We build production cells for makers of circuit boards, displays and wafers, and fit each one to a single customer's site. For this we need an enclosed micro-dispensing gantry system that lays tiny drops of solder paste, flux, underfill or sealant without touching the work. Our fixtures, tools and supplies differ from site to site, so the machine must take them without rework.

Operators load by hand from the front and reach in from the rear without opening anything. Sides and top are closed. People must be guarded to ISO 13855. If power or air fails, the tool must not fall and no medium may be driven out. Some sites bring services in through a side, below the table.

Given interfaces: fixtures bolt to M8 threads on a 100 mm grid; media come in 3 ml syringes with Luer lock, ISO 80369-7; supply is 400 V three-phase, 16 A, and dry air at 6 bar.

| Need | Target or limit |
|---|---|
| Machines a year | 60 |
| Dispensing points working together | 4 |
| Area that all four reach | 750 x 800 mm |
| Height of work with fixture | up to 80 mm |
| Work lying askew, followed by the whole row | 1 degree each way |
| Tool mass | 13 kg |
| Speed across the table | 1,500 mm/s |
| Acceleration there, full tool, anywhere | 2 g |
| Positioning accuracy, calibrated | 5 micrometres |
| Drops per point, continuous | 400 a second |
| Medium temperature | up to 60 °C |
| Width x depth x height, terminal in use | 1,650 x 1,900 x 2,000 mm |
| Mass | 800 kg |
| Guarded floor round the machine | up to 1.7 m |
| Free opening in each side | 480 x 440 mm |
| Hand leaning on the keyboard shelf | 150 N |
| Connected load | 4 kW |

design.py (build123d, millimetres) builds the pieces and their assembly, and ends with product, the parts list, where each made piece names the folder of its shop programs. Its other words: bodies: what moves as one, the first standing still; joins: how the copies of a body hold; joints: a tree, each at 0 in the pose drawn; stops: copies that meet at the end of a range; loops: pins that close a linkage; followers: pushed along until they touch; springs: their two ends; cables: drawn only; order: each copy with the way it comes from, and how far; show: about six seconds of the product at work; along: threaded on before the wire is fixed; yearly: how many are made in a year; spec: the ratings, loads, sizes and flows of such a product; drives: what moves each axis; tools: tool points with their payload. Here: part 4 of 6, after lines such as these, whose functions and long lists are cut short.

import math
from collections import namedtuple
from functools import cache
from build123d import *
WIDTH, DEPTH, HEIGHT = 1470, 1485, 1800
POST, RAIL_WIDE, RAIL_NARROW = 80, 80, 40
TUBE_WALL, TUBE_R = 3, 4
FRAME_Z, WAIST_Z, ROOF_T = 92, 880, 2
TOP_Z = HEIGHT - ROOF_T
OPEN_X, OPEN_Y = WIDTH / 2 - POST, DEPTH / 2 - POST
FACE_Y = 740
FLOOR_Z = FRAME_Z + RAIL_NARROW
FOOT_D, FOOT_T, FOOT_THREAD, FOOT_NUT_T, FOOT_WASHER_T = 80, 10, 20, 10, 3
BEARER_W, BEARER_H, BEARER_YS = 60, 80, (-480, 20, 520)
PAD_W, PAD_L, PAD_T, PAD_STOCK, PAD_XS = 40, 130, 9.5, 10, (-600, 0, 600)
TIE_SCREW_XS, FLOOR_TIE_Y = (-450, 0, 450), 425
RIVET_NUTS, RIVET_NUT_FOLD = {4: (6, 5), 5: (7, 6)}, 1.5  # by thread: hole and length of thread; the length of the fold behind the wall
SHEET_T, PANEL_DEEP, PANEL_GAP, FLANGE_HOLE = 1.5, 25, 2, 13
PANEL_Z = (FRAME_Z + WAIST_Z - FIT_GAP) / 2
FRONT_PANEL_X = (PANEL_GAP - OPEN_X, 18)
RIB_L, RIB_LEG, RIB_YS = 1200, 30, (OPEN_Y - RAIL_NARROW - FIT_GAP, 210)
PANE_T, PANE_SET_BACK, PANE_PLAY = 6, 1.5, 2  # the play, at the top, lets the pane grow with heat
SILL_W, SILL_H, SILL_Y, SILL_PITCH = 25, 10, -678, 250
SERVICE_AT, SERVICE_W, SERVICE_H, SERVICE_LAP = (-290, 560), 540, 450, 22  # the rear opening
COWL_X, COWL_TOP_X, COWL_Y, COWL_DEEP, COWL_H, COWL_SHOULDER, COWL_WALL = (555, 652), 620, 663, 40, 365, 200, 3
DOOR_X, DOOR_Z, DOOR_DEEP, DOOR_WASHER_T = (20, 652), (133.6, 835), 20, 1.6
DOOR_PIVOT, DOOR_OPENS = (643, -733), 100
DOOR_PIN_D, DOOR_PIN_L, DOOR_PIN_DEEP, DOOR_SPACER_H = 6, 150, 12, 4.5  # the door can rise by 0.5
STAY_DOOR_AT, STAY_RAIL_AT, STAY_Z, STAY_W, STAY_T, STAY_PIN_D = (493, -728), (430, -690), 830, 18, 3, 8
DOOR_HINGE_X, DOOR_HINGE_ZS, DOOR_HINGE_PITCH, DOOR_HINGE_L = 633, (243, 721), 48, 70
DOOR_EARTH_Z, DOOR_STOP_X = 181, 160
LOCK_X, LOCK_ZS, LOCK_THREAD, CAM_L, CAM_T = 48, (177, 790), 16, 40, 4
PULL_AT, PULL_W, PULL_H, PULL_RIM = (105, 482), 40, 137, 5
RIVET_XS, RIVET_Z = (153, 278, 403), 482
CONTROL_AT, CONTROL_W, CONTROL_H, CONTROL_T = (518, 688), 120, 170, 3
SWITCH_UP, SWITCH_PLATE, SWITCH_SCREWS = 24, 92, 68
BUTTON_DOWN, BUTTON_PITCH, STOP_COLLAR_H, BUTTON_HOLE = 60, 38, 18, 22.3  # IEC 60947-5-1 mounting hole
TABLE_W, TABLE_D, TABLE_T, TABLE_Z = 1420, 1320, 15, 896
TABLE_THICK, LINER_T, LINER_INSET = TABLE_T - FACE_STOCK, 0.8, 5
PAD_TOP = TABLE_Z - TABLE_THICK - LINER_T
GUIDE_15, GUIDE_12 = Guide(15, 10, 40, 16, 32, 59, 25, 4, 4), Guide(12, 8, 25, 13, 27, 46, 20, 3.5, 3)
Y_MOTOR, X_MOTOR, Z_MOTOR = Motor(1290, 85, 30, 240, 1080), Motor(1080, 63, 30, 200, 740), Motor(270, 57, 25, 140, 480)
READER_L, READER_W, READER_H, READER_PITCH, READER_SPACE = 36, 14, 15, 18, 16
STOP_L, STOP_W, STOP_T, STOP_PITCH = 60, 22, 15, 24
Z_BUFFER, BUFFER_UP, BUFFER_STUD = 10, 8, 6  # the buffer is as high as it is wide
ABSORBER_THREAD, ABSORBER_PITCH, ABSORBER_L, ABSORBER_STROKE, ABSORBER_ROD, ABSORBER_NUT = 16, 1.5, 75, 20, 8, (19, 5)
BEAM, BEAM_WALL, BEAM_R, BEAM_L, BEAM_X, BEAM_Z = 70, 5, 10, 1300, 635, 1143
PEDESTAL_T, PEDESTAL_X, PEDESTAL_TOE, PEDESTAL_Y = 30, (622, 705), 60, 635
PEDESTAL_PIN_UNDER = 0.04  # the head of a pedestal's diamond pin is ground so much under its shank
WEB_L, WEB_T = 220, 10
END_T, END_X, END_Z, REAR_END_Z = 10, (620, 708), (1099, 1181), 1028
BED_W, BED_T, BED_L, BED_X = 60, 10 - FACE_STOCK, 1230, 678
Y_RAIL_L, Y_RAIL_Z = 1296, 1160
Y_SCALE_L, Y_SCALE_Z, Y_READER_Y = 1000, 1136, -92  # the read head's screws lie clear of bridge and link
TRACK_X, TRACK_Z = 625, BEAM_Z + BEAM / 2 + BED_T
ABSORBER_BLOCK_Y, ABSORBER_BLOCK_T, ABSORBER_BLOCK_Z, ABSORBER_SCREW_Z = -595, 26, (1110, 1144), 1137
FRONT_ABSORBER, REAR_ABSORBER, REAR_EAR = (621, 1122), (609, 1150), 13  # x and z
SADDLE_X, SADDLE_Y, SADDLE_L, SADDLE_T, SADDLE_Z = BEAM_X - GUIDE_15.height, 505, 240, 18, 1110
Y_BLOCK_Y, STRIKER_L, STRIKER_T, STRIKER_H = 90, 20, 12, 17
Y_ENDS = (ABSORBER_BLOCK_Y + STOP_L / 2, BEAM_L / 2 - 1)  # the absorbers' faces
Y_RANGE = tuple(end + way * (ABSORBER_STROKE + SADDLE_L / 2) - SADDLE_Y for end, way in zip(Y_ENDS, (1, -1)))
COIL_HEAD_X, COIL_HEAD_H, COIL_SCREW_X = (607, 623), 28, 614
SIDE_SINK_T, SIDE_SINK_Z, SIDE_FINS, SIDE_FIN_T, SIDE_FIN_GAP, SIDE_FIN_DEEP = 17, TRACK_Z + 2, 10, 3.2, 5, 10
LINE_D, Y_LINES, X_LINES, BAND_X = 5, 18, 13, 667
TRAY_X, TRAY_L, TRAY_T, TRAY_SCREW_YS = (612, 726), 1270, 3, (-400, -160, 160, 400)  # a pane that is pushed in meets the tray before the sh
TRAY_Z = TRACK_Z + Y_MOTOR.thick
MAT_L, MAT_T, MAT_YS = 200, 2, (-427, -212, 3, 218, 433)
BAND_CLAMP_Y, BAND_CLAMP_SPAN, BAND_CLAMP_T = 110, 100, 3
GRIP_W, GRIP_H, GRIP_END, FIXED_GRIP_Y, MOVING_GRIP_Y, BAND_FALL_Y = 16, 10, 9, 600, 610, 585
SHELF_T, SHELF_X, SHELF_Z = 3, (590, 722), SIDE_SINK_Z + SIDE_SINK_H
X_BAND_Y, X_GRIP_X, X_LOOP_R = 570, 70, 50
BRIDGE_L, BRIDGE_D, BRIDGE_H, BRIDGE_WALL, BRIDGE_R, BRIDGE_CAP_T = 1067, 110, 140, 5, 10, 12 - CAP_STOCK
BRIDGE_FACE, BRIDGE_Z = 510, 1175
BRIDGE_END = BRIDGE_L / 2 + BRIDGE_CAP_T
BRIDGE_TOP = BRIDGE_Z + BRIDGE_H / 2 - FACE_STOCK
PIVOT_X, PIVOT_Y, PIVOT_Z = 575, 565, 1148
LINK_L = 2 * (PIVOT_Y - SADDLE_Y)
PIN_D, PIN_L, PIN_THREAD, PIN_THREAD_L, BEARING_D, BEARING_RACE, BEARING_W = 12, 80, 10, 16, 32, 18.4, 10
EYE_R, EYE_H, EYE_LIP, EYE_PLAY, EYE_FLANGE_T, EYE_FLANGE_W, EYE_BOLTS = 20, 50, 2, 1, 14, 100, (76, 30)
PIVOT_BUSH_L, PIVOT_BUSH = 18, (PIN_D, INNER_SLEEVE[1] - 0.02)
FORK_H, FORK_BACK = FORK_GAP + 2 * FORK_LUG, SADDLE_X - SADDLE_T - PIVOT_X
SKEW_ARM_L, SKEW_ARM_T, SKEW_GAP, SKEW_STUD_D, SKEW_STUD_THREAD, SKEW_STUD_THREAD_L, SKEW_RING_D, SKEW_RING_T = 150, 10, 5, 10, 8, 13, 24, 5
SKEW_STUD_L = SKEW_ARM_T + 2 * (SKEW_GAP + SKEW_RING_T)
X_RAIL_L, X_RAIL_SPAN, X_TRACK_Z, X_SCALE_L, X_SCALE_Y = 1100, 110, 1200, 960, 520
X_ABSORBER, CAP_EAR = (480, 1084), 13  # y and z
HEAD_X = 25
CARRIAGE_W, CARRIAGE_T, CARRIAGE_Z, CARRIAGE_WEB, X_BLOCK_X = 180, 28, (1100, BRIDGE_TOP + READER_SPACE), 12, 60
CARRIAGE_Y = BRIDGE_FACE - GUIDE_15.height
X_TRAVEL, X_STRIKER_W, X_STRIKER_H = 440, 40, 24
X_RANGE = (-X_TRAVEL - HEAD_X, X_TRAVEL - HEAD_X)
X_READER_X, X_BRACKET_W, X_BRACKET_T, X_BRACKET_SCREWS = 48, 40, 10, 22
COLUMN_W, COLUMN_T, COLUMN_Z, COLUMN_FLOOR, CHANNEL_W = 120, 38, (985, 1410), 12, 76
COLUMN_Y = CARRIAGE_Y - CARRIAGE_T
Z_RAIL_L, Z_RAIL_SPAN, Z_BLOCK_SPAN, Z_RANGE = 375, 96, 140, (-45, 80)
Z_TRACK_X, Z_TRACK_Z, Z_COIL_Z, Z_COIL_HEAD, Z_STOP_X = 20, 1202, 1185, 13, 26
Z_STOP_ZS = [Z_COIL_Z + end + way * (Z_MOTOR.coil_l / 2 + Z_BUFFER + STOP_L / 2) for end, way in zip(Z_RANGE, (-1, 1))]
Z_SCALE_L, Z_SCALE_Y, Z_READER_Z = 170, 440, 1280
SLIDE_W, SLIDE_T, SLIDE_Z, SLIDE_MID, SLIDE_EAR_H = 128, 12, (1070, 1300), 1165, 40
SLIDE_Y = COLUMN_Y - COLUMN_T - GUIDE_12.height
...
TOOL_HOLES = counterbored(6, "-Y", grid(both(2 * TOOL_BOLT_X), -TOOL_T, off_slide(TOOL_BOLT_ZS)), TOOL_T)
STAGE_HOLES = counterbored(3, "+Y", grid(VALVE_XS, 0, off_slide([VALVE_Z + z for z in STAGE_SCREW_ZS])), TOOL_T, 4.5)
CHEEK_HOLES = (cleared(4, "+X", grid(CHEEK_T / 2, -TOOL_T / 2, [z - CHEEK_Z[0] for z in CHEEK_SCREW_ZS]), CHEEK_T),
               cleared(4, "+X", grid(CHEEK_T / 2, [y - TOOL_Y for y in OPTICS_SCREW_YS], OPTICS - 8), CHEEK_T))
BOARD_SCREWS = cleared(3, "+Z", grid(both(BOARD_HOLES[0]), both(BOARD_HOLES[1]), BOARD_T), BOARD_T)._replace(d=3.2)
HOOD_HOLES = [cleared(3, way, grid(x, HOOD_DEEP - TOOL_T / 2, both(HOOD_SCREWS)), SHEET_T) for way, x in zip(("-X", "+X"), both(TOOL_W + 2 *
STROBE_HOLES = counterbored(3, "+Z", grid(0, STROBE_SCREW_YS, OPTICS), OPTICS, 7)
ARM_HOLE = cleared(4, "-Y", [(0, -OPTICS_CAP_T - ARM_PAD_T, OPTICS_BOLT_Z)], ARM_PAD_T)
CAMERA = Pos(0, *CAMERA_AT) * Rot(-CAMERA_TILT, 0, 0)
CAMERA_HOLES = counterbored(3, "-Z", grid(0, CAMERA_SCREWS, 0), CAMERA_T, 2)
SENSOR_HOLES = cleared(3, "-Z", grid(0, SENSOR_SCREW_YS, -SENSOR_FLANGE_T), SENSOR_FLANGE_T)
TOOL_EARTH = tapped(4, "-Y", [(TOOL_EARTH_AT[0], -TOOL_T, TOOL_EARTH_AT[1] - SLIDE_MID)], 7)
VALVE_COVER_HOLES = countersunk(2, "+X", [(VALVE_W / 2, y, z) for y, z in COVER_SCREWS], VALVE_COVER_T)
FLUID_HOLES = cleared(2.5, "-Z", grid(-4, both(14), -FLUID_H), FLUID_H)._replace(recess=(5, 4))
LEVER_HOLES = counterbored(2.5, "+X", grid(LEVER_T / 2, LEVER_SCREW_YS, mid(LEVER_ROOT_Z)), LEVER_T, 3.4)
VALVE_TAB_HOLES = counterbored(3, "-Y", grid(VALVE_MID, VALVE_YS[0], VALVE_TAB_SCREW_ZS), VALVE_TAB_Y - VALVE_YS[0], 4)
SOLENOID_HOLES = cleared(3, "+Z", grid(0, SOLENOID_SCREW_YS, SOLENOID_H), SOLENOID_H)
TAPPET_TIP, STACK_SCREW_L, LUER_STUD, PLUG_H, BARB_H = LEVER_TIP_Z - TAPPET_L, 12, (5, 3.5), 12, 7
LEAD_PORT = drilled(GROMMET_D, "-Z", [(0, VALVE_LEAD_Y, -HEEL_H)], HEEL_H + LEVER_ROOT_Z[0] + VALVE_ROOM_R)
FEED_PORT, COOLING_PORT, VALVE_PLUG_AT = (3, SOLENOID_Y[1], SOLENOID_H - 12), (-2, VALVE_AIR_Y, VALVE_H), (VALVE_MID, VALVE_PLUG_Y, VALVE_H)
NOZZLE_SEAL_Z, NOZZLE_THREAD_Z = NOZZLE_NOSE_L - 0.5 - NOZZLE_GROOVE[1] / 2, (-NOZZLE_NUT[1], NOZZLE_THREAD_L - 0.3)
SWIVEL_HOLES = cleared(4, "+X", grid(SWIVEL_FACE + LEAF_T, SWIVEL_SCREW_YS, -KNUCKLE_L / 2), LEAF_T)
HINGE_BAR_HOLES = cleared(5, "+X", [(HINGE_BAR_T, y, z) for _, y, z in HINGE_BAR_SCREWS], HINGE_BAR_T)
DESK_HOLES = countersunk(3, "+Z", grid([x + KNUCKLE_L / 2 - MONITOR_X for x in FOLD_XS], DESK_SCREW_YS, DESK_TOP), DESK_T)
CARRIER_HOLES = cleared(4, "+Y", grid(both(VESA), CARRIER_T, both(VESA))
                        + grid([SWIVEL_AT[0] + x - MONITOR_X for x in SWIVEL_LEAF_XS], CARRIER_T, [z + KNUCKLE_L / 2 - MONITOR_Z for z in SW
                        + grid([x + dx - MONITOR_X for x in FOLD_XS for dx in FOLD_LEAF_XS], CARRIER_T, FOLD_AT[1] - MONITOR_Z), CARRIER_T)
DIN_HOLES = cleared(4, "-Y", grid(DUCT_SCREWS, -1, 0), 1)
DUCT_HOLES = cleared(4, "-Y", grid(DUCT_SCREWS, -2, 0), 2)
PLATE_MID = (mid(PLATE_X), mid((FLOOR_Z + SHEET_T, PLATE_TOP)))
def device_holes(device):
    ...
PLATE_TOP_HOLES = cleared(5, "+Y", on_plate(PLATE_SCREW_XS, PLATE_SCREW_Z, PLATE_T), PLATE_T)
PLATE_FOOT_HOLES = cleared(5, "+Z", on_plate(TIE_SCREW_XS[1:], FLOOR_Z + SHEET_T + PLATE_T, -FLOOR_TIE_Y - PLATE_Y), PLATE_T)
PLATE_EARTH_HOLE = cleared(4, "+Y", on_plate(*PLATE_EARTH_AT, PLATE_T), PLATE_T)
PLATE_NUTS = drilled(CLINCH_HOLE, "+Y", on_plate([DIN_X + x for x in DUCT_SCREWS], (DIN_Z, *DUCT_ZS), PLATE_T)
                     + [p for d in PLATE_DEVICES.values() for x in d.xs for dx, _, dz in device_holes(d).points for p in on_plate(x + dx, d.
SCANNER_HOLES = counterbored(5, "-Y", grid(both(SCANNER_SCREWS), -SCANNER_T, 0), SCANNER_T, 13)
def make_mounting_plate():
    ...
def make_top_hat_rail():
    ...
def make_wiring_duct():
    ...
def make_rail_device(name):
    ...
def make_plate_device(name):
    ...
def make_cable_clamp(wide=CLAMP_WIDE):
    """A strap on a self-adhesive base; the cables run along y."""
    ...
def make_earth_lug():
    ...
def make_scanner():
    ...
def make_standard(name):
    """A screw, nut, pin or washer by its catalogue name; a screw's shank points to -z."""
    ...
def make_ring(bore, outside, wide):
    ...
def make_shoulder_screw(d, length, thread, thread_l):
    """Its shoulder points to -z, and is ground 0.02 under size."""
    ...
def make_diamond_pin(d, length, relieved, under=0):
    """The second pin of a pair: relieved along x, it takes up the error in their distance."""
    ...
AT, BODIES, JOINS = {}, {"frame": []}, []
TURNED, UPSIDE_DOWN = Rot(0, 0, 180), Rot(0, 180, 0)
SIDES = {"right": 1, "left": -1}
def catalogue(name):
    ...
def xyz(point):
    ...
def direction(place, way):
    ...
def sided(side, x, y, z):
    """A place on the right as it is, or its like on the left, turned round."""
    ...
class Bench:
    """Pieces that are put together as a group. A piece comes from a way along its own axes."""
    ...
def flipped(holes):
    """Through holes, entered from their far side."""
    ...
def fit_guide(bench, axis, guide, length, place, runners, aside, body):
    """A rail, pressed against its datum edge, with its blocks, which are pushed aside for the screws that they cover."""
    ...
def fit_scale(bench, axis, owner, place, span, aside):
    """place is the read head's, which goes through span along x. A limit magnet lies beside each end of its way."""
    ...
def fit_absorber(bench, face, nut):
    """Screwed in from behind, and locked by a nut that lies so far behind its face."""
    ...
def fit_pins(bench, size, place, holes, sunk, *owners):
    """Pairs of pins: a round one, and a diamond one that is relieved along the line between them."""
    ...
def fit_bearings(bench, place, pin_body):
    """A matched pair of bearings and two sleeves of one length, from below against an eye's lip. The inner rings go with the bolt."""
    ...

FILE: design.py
def fit_pivot(bench, place, body, way="+Y"):
    """The bolt draws bush, inner rings, sleeve and spacer up against the fork's upper lug, which preloads the pair and leaves no play."""
    head, top = place * Pos(0, 0, -EYE_H / 2 - PIVOT_BUSH_L), place * Pos(0, 0, FORK_H / 2)
    bench.put("Pivot bush", head, "-Z", PIVOT_BUSH_L + 5, body)
    bench.put("Pivot bolt", head * UPSIDE_DOWN, travel=PIN_L + PIN_THREAD_L + 5, body=body)
    for piece, z in (("Washer M10", 0), ("Nut M10", WASHERS[PIN_THREAD][2])):
        bench.steps.append({"put": [bench.copy(piece, top * Pos(0, 0, z), body)], "path": [[0, 0, PIN_THREAD_L - z], xyz(vector(way) * 100)]})


def fit_skew_stop(bench):
    """A stud through the eye's arm, with a buffer ring on each side of it."""
    stud = Bench("skew stud", "right saddle")
    head = SKEW_STOP * Pos(0, 0, SKEW_STUD_L)
    stud.put("Buffer ring", head * Pos(0, 0, -SKEW_RING_T), "-Z", SKEW_STUD_L + 20, press=stud.put("Skew stud", head))
    bench.take(stud, (-SKEW_STUD_L - 20, 0, 0))


def fit_earth_stud(bench, sheet, hole, way):
    """A screw through a sheet, and on its far side a toothed washer, a lug that points along way, and a nut."""
    bench.screw("Button screw M4x8", sheet, hole)
    inside = flipped(hole)
    for piece, z in (("Toothed washer", 0), ("Earth lug", TOOTHED_T), ("Nut M4", TOOTHED_T + LUG_T)):
        bench.put(piece, sheet * at(inside.points[0], inside.way, way) * Pos(0, 0, z), travel=15)


def fit_earth_screw(bench, screw, place, holes, way):
    """A toothed washer and a lug that points along way, screwed to bare metal."""
    for p in holes.points:
        for piece, z in (("Toothed washer", 0), ("Earth lug", TOOTHED_T), (screw, TOOTHED_T + LUG_T)):
            bench.put(piece, place * at(p, holes.way, way) * Pos(0, 0, z))


def set_rivet_nuts(bench, low, waist, top):
    """Once the frame is coated, in those of its holes that take a screw."""
    under, over = SIDE_RAIL_NUTS
    seats = [("Monitor post-1", POST_NUTS), ("Bearer-1", BEARER_NUTS), *[(rail, over) for rail in low + waist], *[(rail, under) for rail in waist + top],
             ("Bottom rail-1", only(BOTTOM_RAIL_NUTS[0], lambda x, *_: x < 0)), ("Bottom rail-1", BOTTOM_RAIL_NUTS[1]), ("Bottom rail-2", BOTTOM_RAIL_NUTS[0]),
             *[("Front rail-1", holes) for holes in FRONT_RAIL_NUTS], *[("Rear rail-1", holes) for holes in REAR_RAIL_NUTS],
             *[(f"{tie}-{k}", holes) for tie, holes in (("Tie", TIE_NUTS), ("Floor tie", TIE_NUTS), ("Floor tie", SCANNER_NUTS)) for k in (1, 2)]]
    threads = {hole: thread for thread, (hole, _) in RIVET_NUTS.items()}
    for owner, holes in seats:
        bench.insert(f"{'Long rivet' if holes.depth > TUBE_WALL else 'Rivet'} nut M{threads[holes.d]}", owner, holes, "crimp")


def weld_frame():
    bench, posts = Bench("weldment"), {}
    for i in (-1, 1):
        for j in (-1, 1):
            place = Pos(i * (WIDTH - POST) / 2, j * (DEPTH - POST) / 2, FRAME_Z)
            posts[i, j] = bench.put("Monitor post" if i == j == -1 else "Post", place, travel=POST_H + 50)
            bench.put("Foot plate", place, "-Z", 30, weld=posts[i, j])
    rails = {(i, z): bench.put("Side rail", sided(i, WIDTH / 2 - RAIL_NARROW / 2, 0, z), "+X", weld=[posts[i, -1], posts[i, 1]])
             for i in (-1, 1) for z in (FRAME_Z + RAIL_WIDE / 2, WAIST_Z - RAIL_WIDE / 2, TOP_Z - RAIL_WIDE / 2)}
    low, waist, top = ([name for (_, z), name in rails.items() if z == level] for level in sorted({z for _, z in rails}))
    for j, turn, upper in ((-1, Location(), "Front rail"), (1, TURNED, "Rear rail")):
        for piece, z in (("Bottom rail", FRAME_Z + RAIL_NARROW / 2), (upper, WAIST_Z - RAIL_NARROW / 2)):
            bench.put(piece, turn * Pos(0, -CROSS_Y, z), "-Y", weld=[posts[-1, j], posts[1, j]])
        bench.put("Tie", turn * ROOF_TIE, weld=top)
        bench.put("Floor tie", Pos(0, j * FLOOR_TIE_Y, FRAME_Z + RAIL_NARROW / 2) * Rot(90, 0, 0), "-Y", weld=low)
    for y in BEARER_YS:
        bearer = bench.put("Bearer", Pos(0, y, BEARER_Z), weld=waist)
        for x in PAD_XS:
            bench.put("Table pad", Pos(x, y, PAD_TOP - PAD_T), weld=bearer)
    for i, j in posts:
        place = Pos(i * (WIDTH - POST) / 2, j * (DEPTH - POST) / 2, 0)
        foot = Bench(f"foot {len(AT.get('Foot', [])) + 1}")
        foot.put("Foot", place)
        foot.put("Lock nut M20", place * Pos(0, 0, FOOT_NUT_Z), travel=60)
        foot.put("Washer M20", place * Pos(0, 0, FOOT_NUT_Z + FOOT_NUT_T), travel=60)
        bench.take(foot, (0, 0, -60))
    set_rivet_nuts(bench, low, waist, top)
    for owner, ports in (("Rear rail-1", RISER_PORTS), ("Rear rail-1", flipped(RISER_PORTS)), ("Monitor post-1", POST_PORTS)):
        bench.insert("Cable bush", owner, ports, "snap")
    # Front and rear are open, so two scanners watch the floor all round, 50 above it. The gantry stands 0.15 s after they trip,
    # and ISO 13855 then asks 1600 x 0.15 + 1180 = 1420 mm; their fields reach 1550 from the frame
    for scanner in SCANNERS:
        bench.put("Guard scanner", scanner, "-Y", 30)
        bench.screw("Cap screw M5x30", scanner, SCANNER_HOLES)
    return bench


def wire_panel():
    bench = Bench("control panel")
    plate = bench.put("Mounting plate", PLATE)
    bench.insert("Clinch nut M4", plate, PLATE_NUTS, "press")
    fit_earth_stud(bench, PLATE, PLATE_EARTH_HOLE, "+X")
    for piece, z, holes in (("Top-hat rail", DIN_Z, DIN_HOLES), *[("Wiring duct", z, DUCT_HOLES) for z in DUCT_ZS]):
        bench.put(piece, Pos(DIN_X, PLATE_Y, z), "-Y")
        bench.screw("Button screw M4x6", Pos(DIN_X, PLATE_Y, z), holes)
    for (x, z), across in zip(PLATE_CLIPS, ("+X", "+Z")):
        bench.put("Cable clip", at((x, PLATE_Y, z), "-Y", across), travel=30, glue=plate)
    for name, device in RAIL_DEVICES.items():
        for x in device.xs:
            bench.put(name, Pos(x, PLATE_Y - DIN_H, device.z), "-Y", snap="Top-hat rail-1")
    for name, device in PLATE_DEVICES.items():
        for x in device.xs:
            bench.put(name, Pos(x, PLATE_Y, device.z), "-Y", 200)
            bench.screw("Button screw M4x8", Pos(x, PLATE_Y, device.z), device_holes(device))
    return bench


def fit_y_module(bench, name, side):
    """Pedestals, beam, guide, motor and saddle of one side."""
    body, inward = f"{name} saddle", "-X" if side > 0 else "+X"
    front, rear = (sided(side, BEAM_X, y, TABLE_Z) for y in both(2 * PEDESTAL_Y))
    fit_pins(bench, "8x20", TABLE, only(TABLE_PINS, lambda x, y, z: x * side > 0), TABLE_THICK - 0.5, "Table-1")
    pedestals = [bench.put("Pedestal", front)]
    gusset = Bench(f"{name} rear pedestal")
    pedestals.append(gusset.put("Rear pedestal", rear))
    gusset.put("Pedestal web", Pos(side * (PEDESTAL_X[1] - WEB_T / 2), PEDESTAL_Y - (PEDESTAL_T + WEB_L) / 2, TABLE_Z), "-Y", weld=pedestals[1])
    bench.take(gusset, (0, 0, 100))
    bench.screw("Cap screw M10x30", TABLE, only(TABLE_BOLTS, lambda x, y, z: x * side > 0))

    weldment, place = Bench(f"{name} beam"), sided(side, BEAM_X, 0, BEAM_Z)
    fit_pins(bench, "6x20", place, BEAM_PINS._replace(way="+Z", points=BEAM_PINS.points[::side]), 11, *pedestals)
    beam = weldment.put("Beam", place)
    weldment.put("Track bed", sided(side, BED_X, 0, BEAM_Z + BEAM / 2), weld=beam)
    for piece, way in (("End plate", -1), ("Rear end plate", 1)):
        weldment.put(piece, sided(side, BEAM_X, way * (BEAM_L + END_T) / 2, TABLE_Z), (0, way * side, 0), weld=beam)
    bench.take(weldment, (0, 0, 200))
    bench.screw("Cap screw M8x20", place, flipped(BEAM_BOLTS), travel=100)
    bench.screw("Cap screw M10x40", rear, TIE_BOLTS if side > 0 else flipped(TIE_BOLTS), travel=WEB_L + 60)

    def on_beam(y, z):
        return at((side * BEAM_X, y, z), inward, "+Y")

    fit_guide(bench, "Y", GUIDE_15, Y_RAIL_L, on_beam(0, Y_RAIL_Z), row(2, 2 * Y_BLOCK_Y, SADDLE_Y), -Y_BLOCK_Y, body)
    reader_y = SADDLE_Y + side * Y_READER_Y
    fit_scale(bench, "Y", beam, on_beam(reader_y, Y_SCALE_Z), Y_RANGE, side)
    stop, place = Bench(f"{name} absorber block"), sided(side, BEAM_X, ABSORBER_BLOCK_Y, BEAM_Z)
    stop.put("Absorber block", place)
    fit_absorber(stop, at((side * FRONT_ABSORBER[0], Y_ENDS[0], FRONT_ABSORBER[1]), "+Y", "+Z"), STOP_L)
    for _, y, z in ABSORBER_BLOCK_PINS.points:
        bench.put("Dowel 6x20", place * at((BEAM_WALL, y, z), "-X"), travel=30, press=beam)
    bench.take(stop, (-side * 60, 0, 0))
    bench.screw("Cap screw M5x25", place, ABSORBER_BLOCK_HOLES)
    track = sided(side, TRACK_X, 0, TRACK_Z) * Rot(0, 0, -90)
    bench.put("Y magnet track", track)
    bench.screw("Cap screw M4x14", track, Y_TRACK_HOLES)

    saddle, place = Bench(body, body), sided(side, SADDLE_X, SADDLE_Y, Y_RAIL_Z)
    plate = saddle.put("Saddle", place)
    if side > 0:
        saddle.put("Buffer ring", SKEW_STOP, travel=20, glue=plate)
    saddle.put("Fork", place * Pos(PIVOT_X - SADDLE_X, FORK_Y, FORK_Z), "-X")
    saddle.screw("Cap screw M4x20", place, SADDLE_FORK_HOLES)
    saddle.put("Read head", on_beam(reader_y, Y_SCALE_Z), "-Z", 30)
    saddle.screw("Cap screw M3x16", place, SADDLE_READER_HOLES)
    bench.take(saddle, (-side * 100, 0, 0))
    bench.screw("Cap screw M3x16", place, SADDLE_BLOCK_HOLES, body=body)
    coil = Pos(0, SADDLE_Y, 0) * track
    bench.put("Y coil", coil, "-Y", body=body)
    bench.screw("Cap screw M4x30", coil, Y_COIL_HOLES, body=body)

def fit_sinks_and_band(bench):
    top, body = sided(-1, COIL_HEAD_X[0], SADDLE_Y, TRACK_Z + COIL_HEAD_H), "left saddle"
    bench.put("Top heat sink", top, body=body)
    bench.screw("Cap screw M3x20", top, TOP_SINK_HOLES, body=body)
    bench.put("Band tray", TRAY, "+X", 150)
    bench.screw("Countersunk screw M3x8", TRAY, TRAY_HOLES)
    for y in MAT_YS:
        bench.put("Band mat", TRAY * Pos(0, y, TRAY_T), glue="Band tray-1")
    for p in TRAY_STANDOFFS.points:
        bench.put("Standoff M3x10", TRAY * Pos(p), travel=15, press="Band tray-1")
    for piece, place, holes in (("Y band grip", FIXED_GRIP, grip_holes(Y_LINES)), ("Band clamp", TRAY * Pos(0, BAND_CLAMP_Y, STANDOFF_H), BAND_CLAMP_HOLES)):
        bench.put(piece, place, travel=30)
        bench.screw("Cap screw M3x10", place, holes)
    side, shelf, body = Pos(COIL_HEAD_X[0], SADDLE_Y, SIDE_SINK_Z), Pos(BAND_X, SADDLE_Y, SHELF_Z), "right saddle"
    for piece, place, way, screw, holes in (("Side heat sink", side, "-X", "Cap screw M3x12", SIDE_SINK_HOLES), ("Band shelf", shelf, "+Z", "Countersunk screw M3x10", SHELF_HOLES),
                                            ("Y band grip", MOVING_GRIP, "+Z", "Cap screw M3x10", grip_holes(Y_LINES))):
        bench.put(piece, place, way, 40, body)
        bench.screw(screw, place, holes, body=body)


def build_bridge():
    bench = Bench("bridge", "bridge")
    bench.put("Bridge", BRIDGE)
    caps = [bench.put(piece, Pos(side * BRIDGE_L / 2, PIVOT_Y, BRIDGE_Z), (side, 0, 0), weld="Bridge-1") for piece, side in (("Bridge cap", 1), ("Left bridge cap", -1))]
    for piece, ports in zip(("Top bridge bush", "Bridge bush"), BRIDGE_PORTS):
        bench.insert(piece, "Bridge-1", ports, "snap")
    fit_earth_screw(bench, "Button screw M4x6", BRIDGE, BRIDGE_EARTH, "+X")
    for cap, piece, side, pin_body, screws in ((caps[0], "Skew eye", 1, "right saddle", (only(EYE_HOLES, lambda x, y, z: y > 0), ARM_BOLTS)), (caps[1], "Bridge eye", -1, "link", (EYE_HOLES,))):
        eye, place = Bench(piece.lower(), "bridge"), sided(side, PIVOT_X, PIVOT_Y, PIVOT_Z)
        eye.put(piece, place)
        fit_bearings(eye, place, pin_body)
        fit_pins(bench, "5x20", place, EYE_PINS._replace(way="+X"), BRIDGE_CAP_T, cap)
        bench.take(eye, (side * 60, 0, 0))
        bench.screw("Cap screw M6x16", place, *screws)
        face = X_TRAVEL + X_STRIKER_W / 2 + ABSORBER_STROKE
        fit_absorber(bench, at((side * face, *X_ABSORBER), (-side, 0, 0), "+Y"), BRIDGE_END - face)
    link = Bench("link", "link")
    link.put("Link", LINK)
    fit_bearings(link, LINK, "left saddle")
    bench.take(link, (0, -80, 0))
    fit_pivot(bench, Pos(-PIVOT_X, PIVOT_Y, PIVOT_Z), "link")

    track = at((0, BRIDGE_FACE, X_TRACK_Z), "-Y", "-X")
    bench.put("X magnet track", track)
    bench.screw("Cap screw M4x30", track, track_holes(X_MOTOR))
    bench.put("X coil", Pos(HEAD_X) * track, "-Y", body="carriage")
    for z in row(2, X_RAIL_SPAN, BRIDGE_Z):
        fit_guide(bench, "X", GUIDE_15, X_RAIL_L, at((0, BRIDGE_FACE, z), "-Y", "+X"), row(2, 2 * X_BLOCK_X, HEAD_X), 4 * X_BLOCK_X, "carriage")
    fit_scale(bench, "X", "Bridge-1", X_READER, X_RANGE, 1)
    for side, turn in ((1, Location()), (-1, UPSIDE_DOWN)):
        place = Pos(side * BRIDGE_END, PIVOT_Y, END_BLOCK_Z) * turn
        bench.put("End block", place, "+X")
        bench.screw("Cap screw M5x35", place, END_BLOCK_HOLES)
    bench.put("X band grip", X_FIXED_GRIP, travel=30)
    bench.screw("Cap screw M3x10", X_FIXED_GRIP, grip_holes(X_LINES))
    return bench


def fit_carriage(bench):
    bench.body = "carriage"
    bench.put("Carriage", CARRIAGE, "-Y")
    bench.screw("Cap screw M3x20", CARRIAGE, CARRIAGE_BLOCK_HOLES)
    bench.screw("Cap screw M4x16", CARRIAGE, CARRIAGE_COIL_HOLES)
    mast, place = Bench("mast", "carriage"), Pos(HEAD_X, BRIDGE_FACE, CARRIAGE_Z[1])
    mast.put("Cable mast", place)
    mast.put("X band grip", X_MOVING_GRIP, travel=30)
    mast.screw("Cap screw M3x10", X_MOVING_GRIP, grip_holes(X_LINES))
    bench.take(mast, (0, 0, 100))
    bench.screw("Cap screw M4x10", place, MAST_HOLES)
    reader, place = Bench("X reader", "carriage"), X_READER * Pos(0, 0, READER_SPACE)
    reader.put("Reader bracket", place)
    reader.put("Read head", X_READER, "-Z", 30)
    reader.screw("Cap screw M3x12", place, X_BRACKET_HOLES[1])
    bench.take(reader, (0, 0, 20), (0, -100, 0))
    bench.screw("Cap screw M4x14", place, X_BRACKET_HOLES[0])
    fit_pins(bench, "5x16", CARRIAGE, CARRIAGE_PINS, CARRIAGE_PINS.depth - 0.5, "Carriage-1")
    bench.put("Column", COLUMN, "-Y")
    bench.screw("Cap screw M5x16", COLUMN, COLUMN_HOLES)

    def in_column(x, z, y=COLUMN_FLOOR, along="+Z"):
        return at((HEAD_X + x, COLUMN_Y - y, z), "-Y", along)

    bench.unit([("Z magnet track", Location(), None), ("Z coil", Pos(Z_COIL_Z - Z_TRACK_Z), "slide")], in_column(Z_TRACK_X, Z_TRACK_Z), "+Z", 60)
    bench.screw("Cap screw M4x30", in_column(Z_TRACK_X, Z_TRACK_Z), track_holes(Z_MOTOR))
    for z, along in zip(Z_STOP_ZS, ("+Z", "-Z")):
        stop = in_column(Z_STOP_X, z, along=along)
        bench.put("Stop block", stop, travel=40)
        bench.screw("Cap screw M4x20", stop, STOP_HOLES)
        bench.put("Z buffer", stop * at((STOP_L / 2, 0, BUFFER_UP), "+X"), travel=10)
    for x in both(Z_RAIL_SPAN):
        fit_guide(bench, "Z", GUIDE_12, Z_RAIL_L, in_column(x, BRIDGE_Z, COLUMN_T), row(2, Z_BLOCK_SPAN, SLIDE_MID - BRIDGE_Z), Z_BLOCK_SPAN / 2, "slide")
    fit_scale(bench, "Z", "Column-1", Z_READER, Z_RANGE, -1)
    crown = Pos(HEAD_X, COLUMN_Y, COLUMN_Z[1])
    bench.put("Crown", crown)
    bench.screw("Cap screw M5x16", crown, CROWN_HOLES)

    bench.body = "slide"
    for z in row(2, RAIL_CLAMP_PITCH, SLIDE_MID):
        bench.put("Rail clamp", in_column(Z_RAIL_SPAN / 2, z, COLUMN_T), travel=30)
    bench.put("Slide", SLIDE, "-Y")
    bench.screw("Cap screw M3x10", SLIDE, SLIDE_BLOCK_HOLES)
    bench.screw("Cap screw M4x16", SLIDE, SLIDE_COIL_HOLES)
    reader, place = Bench("Z reader", "slide"), Pos(HEAD_X + SLIDE_EAR_X, SLIDE_Y, Z_READER_Z)
    reader.put("Reader arm", place)
    reader.put("Read head", Z_READER, "-Z", 30)
    reader.screw("Cap screw M3x10", place, READER_ARM_HOLES[1])
    bench.take(reader, (50, 0, 0))
    bench.screw("Cap screw M3x10", place, READER_ARM_HOLES[0])
    comb = Pos(HEAD_X, SLIDE_Y, SLIDE_Z[1])
    bench.put("Loop comb", comb, travel=30)
    bench.screw("Button screw M4x10", comb, COMB_HOLES)
    bench.unit([("Balancer", Location(), "carriage"), ("Balancer rod", Pos(0, 0, SLIDE_Z[1] - COLUMN_Z[1] - CROWN_T), None)], crown * Pos(0, ROD_Y, CROWN_T), "+Z", 150)
    fit_pins(bench, "6x20", SLIDE, SLIDE_PINS, SLIDE_T - 1, "Slide-1")


def build_valve(k, place):
    bench = Bench(f"valve {k}", f"valve {k}")
    body = bench.put("Valve body", place)
    bench.put("Lead grommet", place * at(LEAD_PORT.points[0], LEAD_PORT.way), travel=12, press=body)
    bench.put("Lever", place, "+X", 20, f"lever {k}")
    bench.screw("Cap screw M2.5x8", place, LEVER_HOLES)
    stack = place * Pos(0, STACK_Y, STACK_Z)
    names = [bench.copy("Piezo stack", stack), bench.copy("Piezo tip", stack, f"lever {k}")]
    bench.steps.append({"put": names, "path": [[0, 0, 2 * DIMPLE_DEEP], [20, 0, 0]]})
    bench.put("Set screw M6x12", stack * Pos(0, 0, STACK_L + STACK_SCREW_L), travel=20)  # levels the lever, once, on the bench
    bench.put("Lock nut M6", place * Pos(0, STACK_Y, VALVE_H), travel=10)
    bench.put("Valve plug", place * Pos(VALVE_PLUG_AT), travel=10)
    bench.put("Air barb", place * Pos(COOLING_PORT), travel=10)
    tappet = Bench(f"tappet {k}", f"tappet {k}")
    tappet.put("Tappet collar", place * Pos(0, 0, LEVER_TIP_Z), travel=10, glue=tappet.put("Tappet", place * Pos(0, 0, TAPPET_TIP)))
    bench.take(tappet, (0, 0, -30))
    bench.put("Valve spring", place * Pos(0, 0, GUIDE_H), "-Z", 40)
    for piece in ("Heat break", "Tappet guide"):
        bench.put(piece, place, "-Z", 30)
    fluid, under = Bench(f"fluid block {k}", f"valve {k}"), place * Pos(0, 0, -FLUID_H)
    block_name = fluid.put("Fluid block", place)
    fluid.put("Tappet seal", place * Pos(0, 0, -GUIDE_FLANGE_T - SEAL_GROOVE[1] / 2), travel=10)
    fluid.put("Channel plug", place * at((0, FLUID_Y[0], CHANNEL_Z), "-Y"), travel=10)
    socket = fluid.put("Luer socket", place * Pos(0, LUER_Y, 0), travel=10)
    for piece, (x, z) in (("Heater", HEATER_AT), ("Thermistor", THERMISTOR_AT)):
        fluid.put(piece, place * Pos(x, FLUID_Y[1], z), "+Y", 12, glue=block_name)  # heat-conducting cement
    bench.take(fluid, (0, 0, -30))
    bench.screw("Cap screw M2.5x16", place, FLUID_HOLES)
    nozzle = Bench(f"nozzle {k}", f"valve {k}")
    nozzle.put("Nozzle", under)
    nozzle.put("Nozzle seal", under * Pos(0, 0, NOZZLE_SEAL_Z), travel=5)
    bench.take(nozzle, (0, 0, -15))
    bench.put("Nozzle nut", under * Pos(0, 0, -NOZZLE_NUT[1]), "-Z", 10)
    bench.put("Valve cover", place, "+X", 20)
    bench.screw("Countersunk screw M2x6", place, VALVE_COVER_HOLES)
    return bench, socket


def fit_valve(bench, k, place):
    """A valve comes from below, and is screwed to its stage from the front, so each is changed alone on the machine."""
    valve, socket = build_valve(k, place)
    bench.take(valve, (0, 0, -100))
    bench.screw("Cap screw M3x12", place, VALVE_TAB_HOLES, body=f"valve {k}")
    syringe = Bench(f"syringe {k}", f"valve {k}")
    barrel = syringe.put("Syringe", place * Pos(0, LUER_Y, SYRINGE_Z))
    syringe.put("Syringe cap", place * Pos(0, LUER_Y, 0), travel=15, snap=barrel)
    JOINS.append([barrel, socket, "press"])  # a Luer taper that a hand wedges and frees
    bench.take(syringe, (0, 0, LUER_TOP - SYRINGE_Z + 0.5), (0, -60, 0))


def build_head():
    bench = Bench("head", "slide")
    bench.put("Tool plate", TOOL)
    fit_earth_screw(bench, "Button screw M4x6", TOOL, TOOL_EARTH, "+Z")
    for k, place in enumerate(VALVES, 1):
        bench.unit([("Trim stage", Location(), None), ("Trim platform", Location(), f"valve {k}")], place, "-Y", 100)
    bench.screw("Cap screw M3x12", TOOL, STAGE_HOLES)
    for k, place in enumerate(VALVES, 1):
        solenoid = place * Pos(0, 0, STAGE_Z[1])
        bench.put("Feed solenoid", solenoid)
        bench.screw("Cap screw M3x45", solenoid, SOLENOID_HOLES)
        fit_valve(bench, k, place)
    for name, side in SIDES.items():
        optics = Bench(f"{name} optics", "slide")
        cheek, holder = Pos(HEAD_X + side * (TOOL_W - CHEEK_T) / 2, TOOL_Y, CHEEK_Z[0]), Pos(HEAD_X + side * (TOOL_W + OPTICS) / 2, OPTICS_Y, CHEEK_Z[0])
        optics.put("Optics holder", holder)
        optics.unit([("Strobe", Location(), None), ("Prism", Location(), None)], holder, "-Z", 30)
        optics.screw("Cap screw M3x30", holder, STROBE_HOLES)
        optics.put("Optics cap", holder, "-Y", 20)
        camera = Bench(f"{name} camera", "slide")
        camera.put("Camera arm", holder)
        camera.put("Camera", holder * CAMERA, "-Z", 30)
        camera.screw("Cap screw M3x25", holder * CAMERA, CAMERA_HOLES)
        optics.take(camera, (0, -80, 0))
        optics.screw("Button screw M4x20", holder, ARM_HOLE)
        optics.put("Cheek", cheek, (-side, 0, 0), 30)
        optics.screw("Button screw M4x20", cheek, flipped(CHEEK_HOLES[1]) if side > 0 else CHEEK_HOLES[1])
        if side > 0:
            sensor = cheek * Pos(0, SENSOR_Y - TOOL_Y, 0)
            optics.put("Height sensor", sensor, "-Z", 15)
            optics.screw("Cap screw M3x10", sensor, SENSOR_HOLES)
        bench.take(optics, (side * 60, 0, 0))
        bench.screw("Cap screw M4x16", cheek, CHEEK_HOLES[0] if side > 0 else flipped(CHEEK_HOLES[0]))
    for p in BOARD_SCREWS.points:
        bench.put("Board spacer", BOARD * Pos(p[0], p[1], -SPACER_H), travel=10)
    bench.put("Head board", BOARD, travel=30)
    bench.screw("Button screw M3x6", BOARD, BOARD_SCREWS)
    hood = Pos(HEAD_X, TOOL_Y - HOOD_DEEP, BOARD_Z)
    bench.put("Board hood", hood, "-Y", 70)
    bench.screw("Button screw M3x8", hood, *HOOD_HOLES)
    return bench


def build_gantry():
    bench = Bench("gantry")
    bench.put("Table liner", LINER, "-Z", 30, glue=bench.put("Table", TABLE))  # a skim of sealant
    for name, side in SIDES.items():
        fit_y_module(bench, name, side)
    fit_sinks_and_band(bench)
    bridge = build_bridge()
    fit_carriage(bridge)
    bench.take(bridge, (0, 250, 0), (0, 0, 400))
    fit_pivot(bench, Pos(PIVOT_X, PIVOT_Y, PIVOT_Z), "right saddle")
    fit_pivot(bench, LINK, "left saddle", "-Y")
    fit_skew_stop(bench)
    return bench


def build_door():
    bench, door = Bench("door", "door"), Pos(DOOR_MID[0], -FACE_Y, DOOR_MID[1])

    def behind(x, z, y=SHEET_T):
        return Pos(x, y - FACE_Y, z)

    bench.put("Door", door)
    bench.put("Cable clamp", behind(*DOOR_CLAMP_AT) * Rot(-90, 0, 0), travel=30, glue="Door-1")
    bench.put("Cable clip", behind(EARTH_CLIP_XS[0], DOOR_EARTH_Z) * at((0, 0, 0), "+Y", "+Z"), travel=30, glue="Door-1")
    bench.put("Door stiffener", behind(RIVET_XS[1], RIVET_Z), "+Y", 40)
    for p in DOOR_RIVETS.points:
        bench.put("Rivet 4x3", door * at(p, "-Y"), travel=15)
    bench.put("Door pull", behind(*PULL_AT, 0), "-Y", 30, snap="Door-1")
    for z in DOOR_HINGE_ZS:
        bench.put("Hinge block", behind(DOOR_HINGE_X, z), "+Y", 40)
    bench.screw("Button screw M4x12", door, DOOR_HINGE_HOLES)
    fit_earth_stud(bench, door, DOOR_EARTH_HOLE, "-X")
    stay = at((*STAY_DOOR_AT, STAY_Z), "+Z", tuple(STAY_SHUT))
    bench.step([bench.copy("Door stay", stay, "stay")], [0, 1, 0], 40)
    bench.put("Stay pin", stay * UPSIDE_DOWN, travel=20)
    bench.put("Lock nut M5", Pos(*STAY_DOOR_AT, DOOR_Z[1]), travel=10)
    for k, z in enumerate(LOCK_ZS, 1):
        lock = behind(LOCK_X, z, 0)
        bench.unit([("Lock housing", Location(), None), ("Lock insert", Location(), f"lock {k}")], lock, "-Y", 40)
        bench.put("Lock ring", lock * at((0, SHEET_T, 0), "+Y"), travel=40)
        bench.put("Lock cam", lock * Pos(0, PANEL_DEEP, 0), "+Y", 10, f"lock {k}")
        bench.screw("Button screw M5x8", lock * Pos(0, 0.5, 0), LOCK_THREADS, body=f"lock {k}")
    bench.put("Control plate", CONTROLS, "+Y", 40)
    bench.screw("Button screw M3x5", door, DOOR_CONTROL_HOLES)
    bench.unit([("Switch front", Location(), None), ("Switch knob", Location(), "switch knob")], CONTROLS * Pos(0, 0, SWITCH_UP), "-Y", 40)
    bench.put("Main switch", CONTROLS * Pos(0, CONTROL_T, SWITCH_UP), "+Y", 40)
    bench.screw("Button screw M4x12", CONTROLS * Pos(0, CONTROL_T, SWITCH_UP), SWITCH_HOLES)
    for piece, x in zip(("Key switch", "Start button", "Stop button"), row(3, BUTTON_PITCH)):
        place = CONTROLS * Pos(x, 0, -BUTTON_DOWN)
        bench.unit([(piece, Location(), None)] + [("Stop mushroom", at((0, -STOP_COLLAR_H, 0), "-Y"), None)] * (piece == "Stop button"), place, "-Y", 60)
        bench.put("Button ring", place * at((0, CONTROL_T, 0), "+Y"), travel=60)
    return bench


def hang_door(bench):
    for z, turn in ((FLOOR_Z, Location()), (WAIST_Z - RAIL_NARROW, UPSIDE_DOWN)):  # the door shuts on a stop at its foot and one at its head
        stop = Pos(DOOR_STOP_X, DOOR_STOP_Y, z) * turn
        bench.put("Stop block", stop, travel=40)
        bench.screw("Cap screw M4x20", stop, STOP_HOLES)
    bench.put("Thrust washer M6", Pos(*DOOR_PIVOT, FLOOR_Z), travel=10)
    bench.take(build_door(), (0, -250, 0))
    bench.put("Door spacer", Pos(*DOOR_PIVOT, DOOR_Z[1]), "-Y", 30, "door")
    for z, turn in ((FLOOR_Z - DOOR_PIN_DEEP + DOOR_PIN_L, Location()), (WAIST_Z - RAIL_NARROW + DOOR_PIN_DEEP - DOOR_PIN_L, UPSIDE_DOWN)):
        pin = bench.copy("Hinge pin", Pos(*DOOR_PIVOT, z) * turn, "door")
        bench.steps.append({"put": [pin], "path": [direction(turn, (0, 0, DOOR_PIN_L + 30)), [0, 120, 0], [200, 0, 0]]})
    for z in DOOR_HINGE_ZS:
        bench.put("Set screw M4x6", at((DOOR_PIVOT[0], DOOR_PIVOT[1] + DOOR_PIN_D / 2 + 6, z), "+Y"), travel=10, body="door")
    bench.put("Long stay pin", Pos(*STAY_RAIL_AT, STAY_Z) * UPSIDE_DOWN, travel=30)


def build_terminal():
    bench, carrier = Bench("terminal", "monitor"), Pos(MONITOR_X, CARRIER_Y, MONITOR_Z)
    bench.put("Monitor carrier", carrier)
    bench.unit([("Monitor", Location(), None), ("Screen", Location(), None)], Pos(MONITOR_X, MONITOR_Y, MONITOR_Z), "-Y", 60)
    for z in SWIVEL_ZS:
        bench.unit([("Swivel leaf", Location(), "frame"), ("Swivel knuckle", Location(), None)], Pos(*SWIVEL_AT, z), "-X", 80)
    bench.put("Hinge bar", HINGE_BAR, "-X", 40, "frame")
    for z in SWIVEL_ZS:
        bench.screw("Button screw M4x12", Pos(*SWIVEL_AT, z), SWIVEL_HOLES, body="frame")
    tilt = Rot(DESK_TILT, 0, 0)
    for x in FOLD_XS:
        bench.unit([("Fold leaf", Location(), None), ("Fold knuckle", tilt, "desk")], Pos(x, *FOLD_AT), "-Y", 80)
    bench.screw("Button screw M4x12", carrier, CARRIER_HOLES)
    bench.body, desk = "desk", Pos(MONITOR_X, *FOLD_AT) * tilt
    bench.put("Desk bearer", desk, travel=30)
    bench.put("Desk", desk, travel=30)
    bench.screw("Countersunk screw M3x12", desk, DESK_HOLES)
    bench.put("Keyboard", desk * Pos(KEYBOARD_X - MONITOR_X, DESK_Y[0] + KEYBOARD_D / 2, DESK_TOP), travel=20, glue="Desk-1")
    bench.put("Touch pad", desk * Pos(DESK_X[1] - 3 - TOUCH_PAD_W / 2 - MONITOR_X, DESK_Y[0] - 2 + TOUCH_PAD_D / 2, DESK_TOP), travel=20, glue="Desk-1")
    return bench


def lay_washers(bench, place, holes):
    """On a panel's top flange: they are picked to fill the gap under the rail."""
    bench.step([bench.copy("Washer M5", place * Pos(p)) for p in flipped(holes).points], [0, 0, 1], 10)

def fit_sides(bench):
    for name, side in SIDES.items():
        place = sided(side, WIDTH / 2, 0, PANEL_Z) * Rot(0, 0, 90)
        panel, hatch, frame = Bench(f"{name} panel"), Bench(f"{name} hatch"), place * Pos(0, SHEET_T, 0)
        panel.put("Hatch frame", frame, "+Y", 40, weld=panel.put("Side panel", place))  # spot welds
        sheet = hatch.put("Hatch", place)
        for p in HATCH_STUDS.points:
            JOINS.append([sheet, hatch.put("Weld stud", place * at(p, "+Y"), travel=10), "weld"])
        panel.take(hatch, (side * 50, 0, 0))
        for p in HATCH_STUDS.points:
            panel.put("Nut M6", frame * at(p, "+Y"), travel=15)
        lay_washers(panel, place, SIDE_PANEL_HOLES[1])
        bench.take(panel, (side * 100, 0, 0))
        bench.screw("Button screw M5x12", place, *SIDE_PANEL_HOLES, travel=150, then=[(0, 120, 0), (side * 1200, 0, 0)])  # through the open rear
        window, beads = Bench(f"{name} window"), [sided(side, WIDTH / 2, 0, z) * turn for z, turn in ((WAIST_Z, Location()), (TOP_Z - RAIL_WIDE, Rot(180, 0, 0)))]
        pane = window.put("Window", sided(side, WIDTH / 2 - PANE_SET_BACK - PANE_T, 0, PANE_Z + PANE_H / 2))
        for bead in beads:
            window.put("Window bead", bead, "-Z", 30, glue=pane)  # elastic sealant in the groove
        bench.take(window, (side * 50, 0, 0))
        for bead in beads:
            bench.screw("Button screw M5x25", bead, BEAD_HOLES, travel=40, then=[(-300, 0, 0), (0, 1200, 0)])


def fit_panels(bench):
    front, place = Bench("front panel"), Pos(mid(FRONT_PANEL_X), -FACE_Y, PANEL_Z)
    front.put("Front panel", place)
    lay_washers(front, place, FRONT_PANEL_HOLES[1])
    bench.take(front, (0, -100, 0))
    bench.screw("Button screw M5x12", place, *FRONT_PANEL_HOLES, travel=100, then=[(0, 90, 0)])
    rear = Bench("rear panel")
    rear.insert("Clinch nut M4", rear.put("Rear panel", REAR_PANEL), SERVICE_NUTS, "press")
    lay_washers(rear, REAR_PANEL, REAR_PANEL_HOLES[1])
    for piece, spot, y, way, screw, holes in (("Fan", FAN_AT, SHEET_T, "+Y", "Button screw M4x10", FAN_HOLES), ("Mains inlet", INLET_AT, 0, "-Y", "Button screw M4x10", INLET_HOLES),
                                              ("Air unit", AIR_AT, SHEET_T, "+Y", "Button screw M5x10", AIR_HOLES)):
        rear.put(piece, REAR_PANEL * Pos(on_rear(spot, y=y)[0]), way, 60)
        rear.screw(screw, REAR_PANEL, holes)
    fit_earth_stud(rear, REAR_PANEL, REAR_EARTH_HOLE, "-X")
    bench.take(rear, (0, 150, 0))
    opening = Vector(on_rear(SERVICE_AT, y=100)[0])
    for holes in REAR_PANEL_HOLES:
        for p in holes.points:  # through the service opening
            bench.screw("Button screw M5x12", REAR_PANEL, holes._replace(points=[p]), travel=100, then=[(0, 100, 0), opening - Vector(p) - (vector(holes.way) + vector("+Y")) * 100, (0, -200, 0)])
    cover = REAR_PANEL * Pos(on_rear(SERVICE_AT, y=-SHEET_T)[0])
    bench.put("Service cover", cover, "-Y", 50)
    bench.screw("Button screw M4x6", cover, SERVICE_HOLES)


def fit_roof(bench):
    roof, ribs = Bench("roof"), [[turn * Pos(0, -y, TOP_Z) for turn in (Location(), TURNED)] for y in RIB_YS]
    roof.put("Roof", Pos(0, 0, TOP_Z))
    for place in ribs[0] + ribs[1]:
        roof.put("Roof rib", place, "-Z", 50, weld="Roof-1")  # spot welds
    for place in ribs[1]:
        roof.put("Lamp", place * Pos(0, 0, -RAIL_NARROW / 2), "-Y", 40)
        roof.screw("Button screw M5x10", place, RIB_HOLES)
    bench.take(roof, (0, 0, 100))
    for place in ribs[0]:
        bench.step([bench.copy("Washer M5", place * at(p, "-Y")) for p in flipped(RIB_HOLES).points], [0, 0, -1], 150)
        bench.screw("Button screw M5x14", place, RIB_HOLES, travel=40, then=[(0, 0, -150)])


def build_floor():
    bench, duct = Bench("floor"), FLOOR * Pos(*FLOOR_DUCT_AT, SHEET_T) * Rot(0, 0, 90) * Rot(-90, 0, 0)
    floor = bench.put("Floor", FLOOR)
    bench.insert("Clinch nut M4", floor, FLOOR_NUTS, "press")
    bench.insert("Floor bush", floor, FLOOR_PORT, "snap")
    bench.put("Wiring duct", duct, "-Y")
    bench.screw("Button screw M4x6", duct, DUCT_HOLES)
    for piece, x, y in (("Cable clamp", DOOR_CLAMP_AT[0], FLOOR_CLAMP_Y), ("Cable clip", EARTH_CLIP_XS[1], FLOOR_CLAMP_Y), ("Cable clip", INLET_AT[0], INLET_CLIP_Y)):
        bench.put(piece, FLOOR * Pos(x, y, SHEET_T), travel=30, glue=floor)
    return bench


def build_machine():
    bench = weld_frame()
    bench.take(build_floor(), (0, 0, RAIL_WIDE), (WIDTH, 0, 0))
    bench.screw("Button screw M5x12", FLOOR, only(FLOOR_HOLES, lambda x, y, z: y > 0 or x not in TIE_SCREW_XS[1:]))
    bench.take(wire_panel(), (0, 240, 0), (0, 0, HEIGHT))
    bench.screw("Button screw M5x14", PLATE, PLATE_FOOT_HOLES)
    bench.screw("Button screw M5x14", PLATE, PLATE_TOP_HOLES)
    fit_earth_screw(bench, "Button screw M4x6", AT["Bearer"][0], FRAME_EARTH, "-Z")
    bench.take(build_gantry(), (0, 0, 20), (WIDTH + 50, 0, 0))
    for pad in AT["Table pad"]:
        bench.screw("Cap screw M8x20", pad, PAD_BOLTS, travel=95)
    fit_earth_screw(bench, "Button screw M4x8", TABLE * Pos(0, 0, -LINER_T), TABLE_EARTH, "-X")
    bench.take(build_head(), (0, -1200, 0))
    bench.screw("Cap screw M6x16", TOOL, TOOL_HOLES, body="slide")
    for piece, place, way, screw, holes in (("Sill", Pos(0, SILL_Y, WAIST_Z), "-Y", "Countersunk screw M4x20", SILL_HOLES), ("Cable cowl", COWL, "+Z", "Button screw M4x16", COWL_HOLES)):
        bench.put(piece, place, way)
        bench.screw(screw, place, holes)
    for side in SIDES.values():  # these stand out behind the posts
        fit_absorber(bench, at((side * REAR_ABSORBER[0], Y_ENDS[1], REAR_ABSORBER[1]), "-Y", "+Z"), BEAM_L / 2 + END_T - Y_ENDS[1])
    hang_door(bench)
    fit_sides(bench)
    fit_panels(bench)
    fit_roof(bench)
    bench.take(build_terminal(), (30, 0, 0), (0, -200, 0))
    bench.screw("Button screw M5x20", HINGE_BAR, HINGE_BAR_HOLES)
    return bench


ROOF_TIE = Pos(0, RAIL_NARROW / 2 - OPEN_Y, TOP_Z - RAIL_NARROW / 2)
SCANNERS = [turn * Pos(0, FLOOR_TIE_Y, FRAME_Z) * Rot(90, 0, 0) for turn in (TURNED, Location())]
REAR_PANEL, COWL = Pos(0, FACE_Y, PANEL_Z) * TURNED, Pos(COWL_X[0], COWL_Y, WAIST_Z)
PLATE, CONTROLS = Pos(PLATE_MID[0], PLATE_Y, PLATE_MID[1]), Pos(CONTROL_AT[0], SHEET_T - FACE_Y, CONTROL_AT[1])
FLOOR, TABLE, TRAY = Pos(0, 0, FLOOR_Z), Pos(0, 0, TABLE_Z), Pos(BAND_X, 0, TRAY_Z)
LINER, HINGE_BAR = Pos(0, 0, PAD_TOP), Pos(-OPEN_X)
FIXED_GRIP, MOVING_GRIP = TRAY * Pos(0, FIXED_GRIP_Y, TRAY_T), Pos(BAND_X, MOVING_GRIP_Y, SHELF_Z + SHELF_T)
BRIDGE, LINK = Pos(0, BRIDGE_FACE, BRIDGE_Z), Pos(-PIVOT_X, PIVOT_Y - LINK_L, PIVOT_Z)
SKEW_STOP = at((SADDLE_X - SADDLE_T, PIVOT_Y - SKEW_ARM_L, Y_RAIL_Z), "-X")
X_READER, Z_READER = Pos(HEAD_X + X_READER_X, X_SCALE_Y, BRIDGE_TOP), at((HEAD_X + COLUMN_W / 2, Z_SCALE_Y, Z_READER_Z), "+X", "+Z")
X_FIXED_GRIP = at((X_GRIP_X, X_BAND_Y, BRIDGE_TOP), "+Z", "+Y")
X_MOVING_GRIP = at((HEAD_X + MAST_GRIP_X, X_BAND_Y, CARRIAGE_Z[1] + MAST_H), "+Z", "+Y")
CARRIAGE, COLUMN = Pos(HEAD_X, CARRIAGE_Y, BRIDGE_Z), Pos(HEAD_X, COLUMN_Y, BRIDGE_Z)
SLIDE, TOOL = Pos(HEAD_X, SLIDE_Y, SLIDE_MID), Pos(HEAD_X, TOOL_Y, SLIDE_MID)
BOARD = at((HEAD_X, TOOL_Y - TOOL_T - SPACER_H, BOARD_Z), "-Y", "+X")
VALVES = [Pos(HEAD_X + x, VALVE_Y, VALVE_Z) for x in VALVE_XS]
MACHINE = build_machine()


def placed(name, piece=None):
    piece = piece or make_standard(catalogue(name))
    return [place * piece for place in AT[name]]


if __name__ == "__main__":
    assembly = Compound(children=[
        *placed("Monitor post", make_monitor_post()),  # Monitor post
        *placed("Foot plate", make_foot_plate()),  # Foot plate
        *placed("Post", make_post()),  # Post
        *placed("Side rail", make_side_rail()),  # Side rail
        *placed("Bottom rail", make_bottom_rail()),  # Bottom rail
        *placed("Front rail", make_front_rail()),  # Front rail
        *placed("Tie", make_tie()),  # Tie
        *placed("Floor tie", make_floor_tie()),  # Floor tie
        *placed("Rear rail", make_rear_rail()),  # Rear rail
        *placed("Bearer", make_bearer()),  # Bearer
        *placed("Table pad", make_table_pad()),  # Table pad
        *placed("Foot", make_foot()),  # Foot
        *placed("Rivet nut M4", make_rivet_nut(4, TUBE_WALL)),  # Rivet nut M4
        *placed("Long rivet nut M5", make_rivet_nut(5, BEARER_WALL)),  # Long rivet nut M5
        *placed("Rivet nut M5", make_rivet_nut(5, TUBE_WALL)),  # Rivet nut M5
        *placed("Cable bush", make_cable_bush()),  # Cable bush
        *placed("Guard scanner", make_scanner()),  # Guard scanner
        *placed("Floor", make_floor()),  # Floor
        *placed("Floor bush", make_cable_bush(SHEET_T)),  # Floor bush
        *placed("Wiring duct", make_wiring_duct()),  # Wiring duct
        *placed("Cable clamp", make_cable_clamp()),  # Cable clamp
        *placed("Cable clip", make_cable_clamp(MAINS_D)),  # Cable clip
        *placed("Mounting plate", make_mounting_plate()),  # Mounting plate
        *placed("Toothed washer", make_ring(4.3, 8, TOOTHED_T)),  # Toothed washer
        *placed("Earth lug", make_earth_lug()),  # Earth lug
        *placed("Top-hat rail", make_top_hat_rail()),  # Top-hat rail
        *placed("Terminal block", make_rail_device("Terminal block")),  # Terminal block
        *placed("Breaker", make_rail_device("Breaker")),  # Breaker
        *placed("Contactor", make_rail_device("Contactor")),  # Contactor
        *placed("Safety relay", make_rail_device("Safety relay")),  # Safety relay
        *placed("Input module", make_rail_device("Input module")),  # Input module
        *placed("Power supply", make_rail_device("Power supply")),  # Power supply
        *placed("Fuse block", make_rail_device("Fuse block")),  # Fuse block
        *placed("Servo drive", make_plate_device("Servo drive")),  # Servo drive
        *placed("Line filter", make_plate_device("Line filter")),  # Line filter
        *placed("Piezo amplifier", make_plate_device("Piezo amplifier")),  # Piezo amplifier
        *placed("Controller", make_plate_device("Controller")),  # Controller
        *placed("Table", make_table()),  # Table
        *placed("Table liner", make_table_liner()),  # Table liner
        *placed("Diamond pin 8x20", make_diamond_pin(8, 20, 6.5, PEDESTAL_PIN_UNDER)),  # Diamond pin 8x20
        *placed("Pedestal", make_pedestal()),  # Pedestal
        *placed("Rear pedestal", make_rear_pedestal()),  # Rear pedestal
        *placed("Pedestal web", make_pedestal_web()),  # Pedestal web
        *placed("Beam", make_beam()),  # Beam
        *placed("Track bed", make_track_bed()),  # Track bed
        *placed("End plate", make_end_plate()),  # End plate
        *placed("Rear end plate", make_rear_end_plate()),  # Rear end plate
        *placed("Y rail", make_rail(GUIDE_15, Y_RAIL_L)),  # Y rail
        *placed("Y block", make_block(GUIDE_15)),  # Y block
        *placed("Y scale", make_scale(Y_SCALE_L)),  # Y scale
        *placed("Limit magnet", make_limit_magnet()),  # Limit magnet
        *placed("Stop block", make_stop_block()),  # Stop block
        *placed("Absorber block", make_absorber_block()),  # Absorber block
        *placed("Shock absorber", make_absorber()),  # Shock absorber
        *placed("Absorber nut", make_ring_nut(ABSORBER_THREAD, *ABSORBER_NUT)),  # Absorber nut
        *placed("Y magnet track", make_y_track()),  # Y magnet track
        *placed("Saddle", make_saddle()),  # Saddle
        *placed("Buffer ring", make_ring(SKEW_STUD_D - 0.3, SKEW_RING_D, SKEW_RING_T)),  # Buffer ring
        *placed("Fork", make_fork()),  # Fork
        *placed("Read head", make_read_head()),  # Read head
        *placed("Y coil", make_y_coil()),  # Y coil
        *placed("Top heat sink", make_top_heat_sink()),  # Top heat sink
        *placed("Band tray", make_band_tray()),  # Band tray
        *placed("Band mat", make_band_mat()),  # Band mat
        *placed("Y band grip", make_band_grip(Y_LINES)),  # Y band grip
        *placed("Band clamp", make_band_clamp()),  # Band clamp
        *placed("Side heat sink", make_side_heat_sink()),  # Side heat sink
        *placed("Band shelf", make_band_shelf()),  # Band shelf
        *placed("Bridge", make_bridge()),  # Bridge
        *placed("Bridge cap", make_bridge_cap()),  # Bridge cap
        *placed("Left bridge cap", make_bridge_cap(-1)),  # Left bridge cap
        *placed("Top bridge bush", make_cable_bush(BRIDGE_GROUND_WALL)),  # Top bridge bush
        *placed("Bridge bush", make_cable_bush(BRIDGE_WALL)),  # Bridge bush
        *placed("Bridge eye", make_bridge_eye()),  # Bridge eye
        *placed("Skew eye", make_skew_eye()),  # Skew eye
        *placed("Bearing outer ring", make_ring(BEARING_RACE, BEARING_D, BEARING_W)),  # Bearing outer ring
        *placed("Bearing inner ring", make_ring(PIN_D, BEARING_RACE, BEARING_W)),  # Bearing inner ring
        *placed("Outer sleeve", make_outer_sleeve()),  # Outer sleeve
        *placed("Inner sleeve", make_inner_sleeve()),  # Inner sleeve
        *placed("Pivot spacer", make_pivot_spacer()),  # Pivot spacer
        *placed("Diamond pin 5x20", make_diamond_pin(5, 20, 8.5)),  # Diamond pin 5x20
        *placed("Link", make_link()),  # Link
        *placed("Pivot bush", make_pivot_bush()),  # Pivot bush
        *placed("Pivot bolt", make_shoulder_screw(PIN_D, PIN_L, PIN_THREAD, PIN_THREAD_L)),  # Pivot bolt
        *placed("Skew stud", make_shoulder_screw(SKEW_STUD_D, SKEW_STUD_L, SKEW_STUD_THREAD, SKEW_STUD_THREAD_L)),  # Skew stud
        *placed("X magnet track", make_track(X_MOTOR)),  # X magnet track
        *placed("X coil", make_x_coil()),  # X coil
        *placed("X rail", make_rail(GUIDE_15, X_RAIL_L)),  # X rail
        *placed("X block", make_block(GUIDE_15)),  # X block
        *placed("X scale", make_scale(X_SCALE_L)),  # X scale
        *placed("End block", make_end_block()),  # End block
        *placed("X band grip", make_band_grip(X_LINES)),  # X band grip
        *placed("Carriage", make_carriage()),  # Carriage
        *placed("Cable mast", make_cable_mast()),  # Cable mast
        *placed("Reader bracket", make_reader_bracket()),  # Reader bracket
        *placed("Diamond pin 5x16", make_diamond_pin(5, 16, 8)),  # Diamond pin 5x16
        *placed("Column", make_column()),  # Column
        *placed("Z magnet track", make_track(Z_MOTOR)),  # Z magnet track
        *placed("Z coil", make_z_coil()),  # Z coil
        *placed("Z buffer", make_buffer()),  # Z buffer
        *placed("Z rail", make_rail(GUIDE_12, Z_RAIL_L)),  # Z rail
        *placed("Z block", make_block(GUIDE_12)),  # Z block
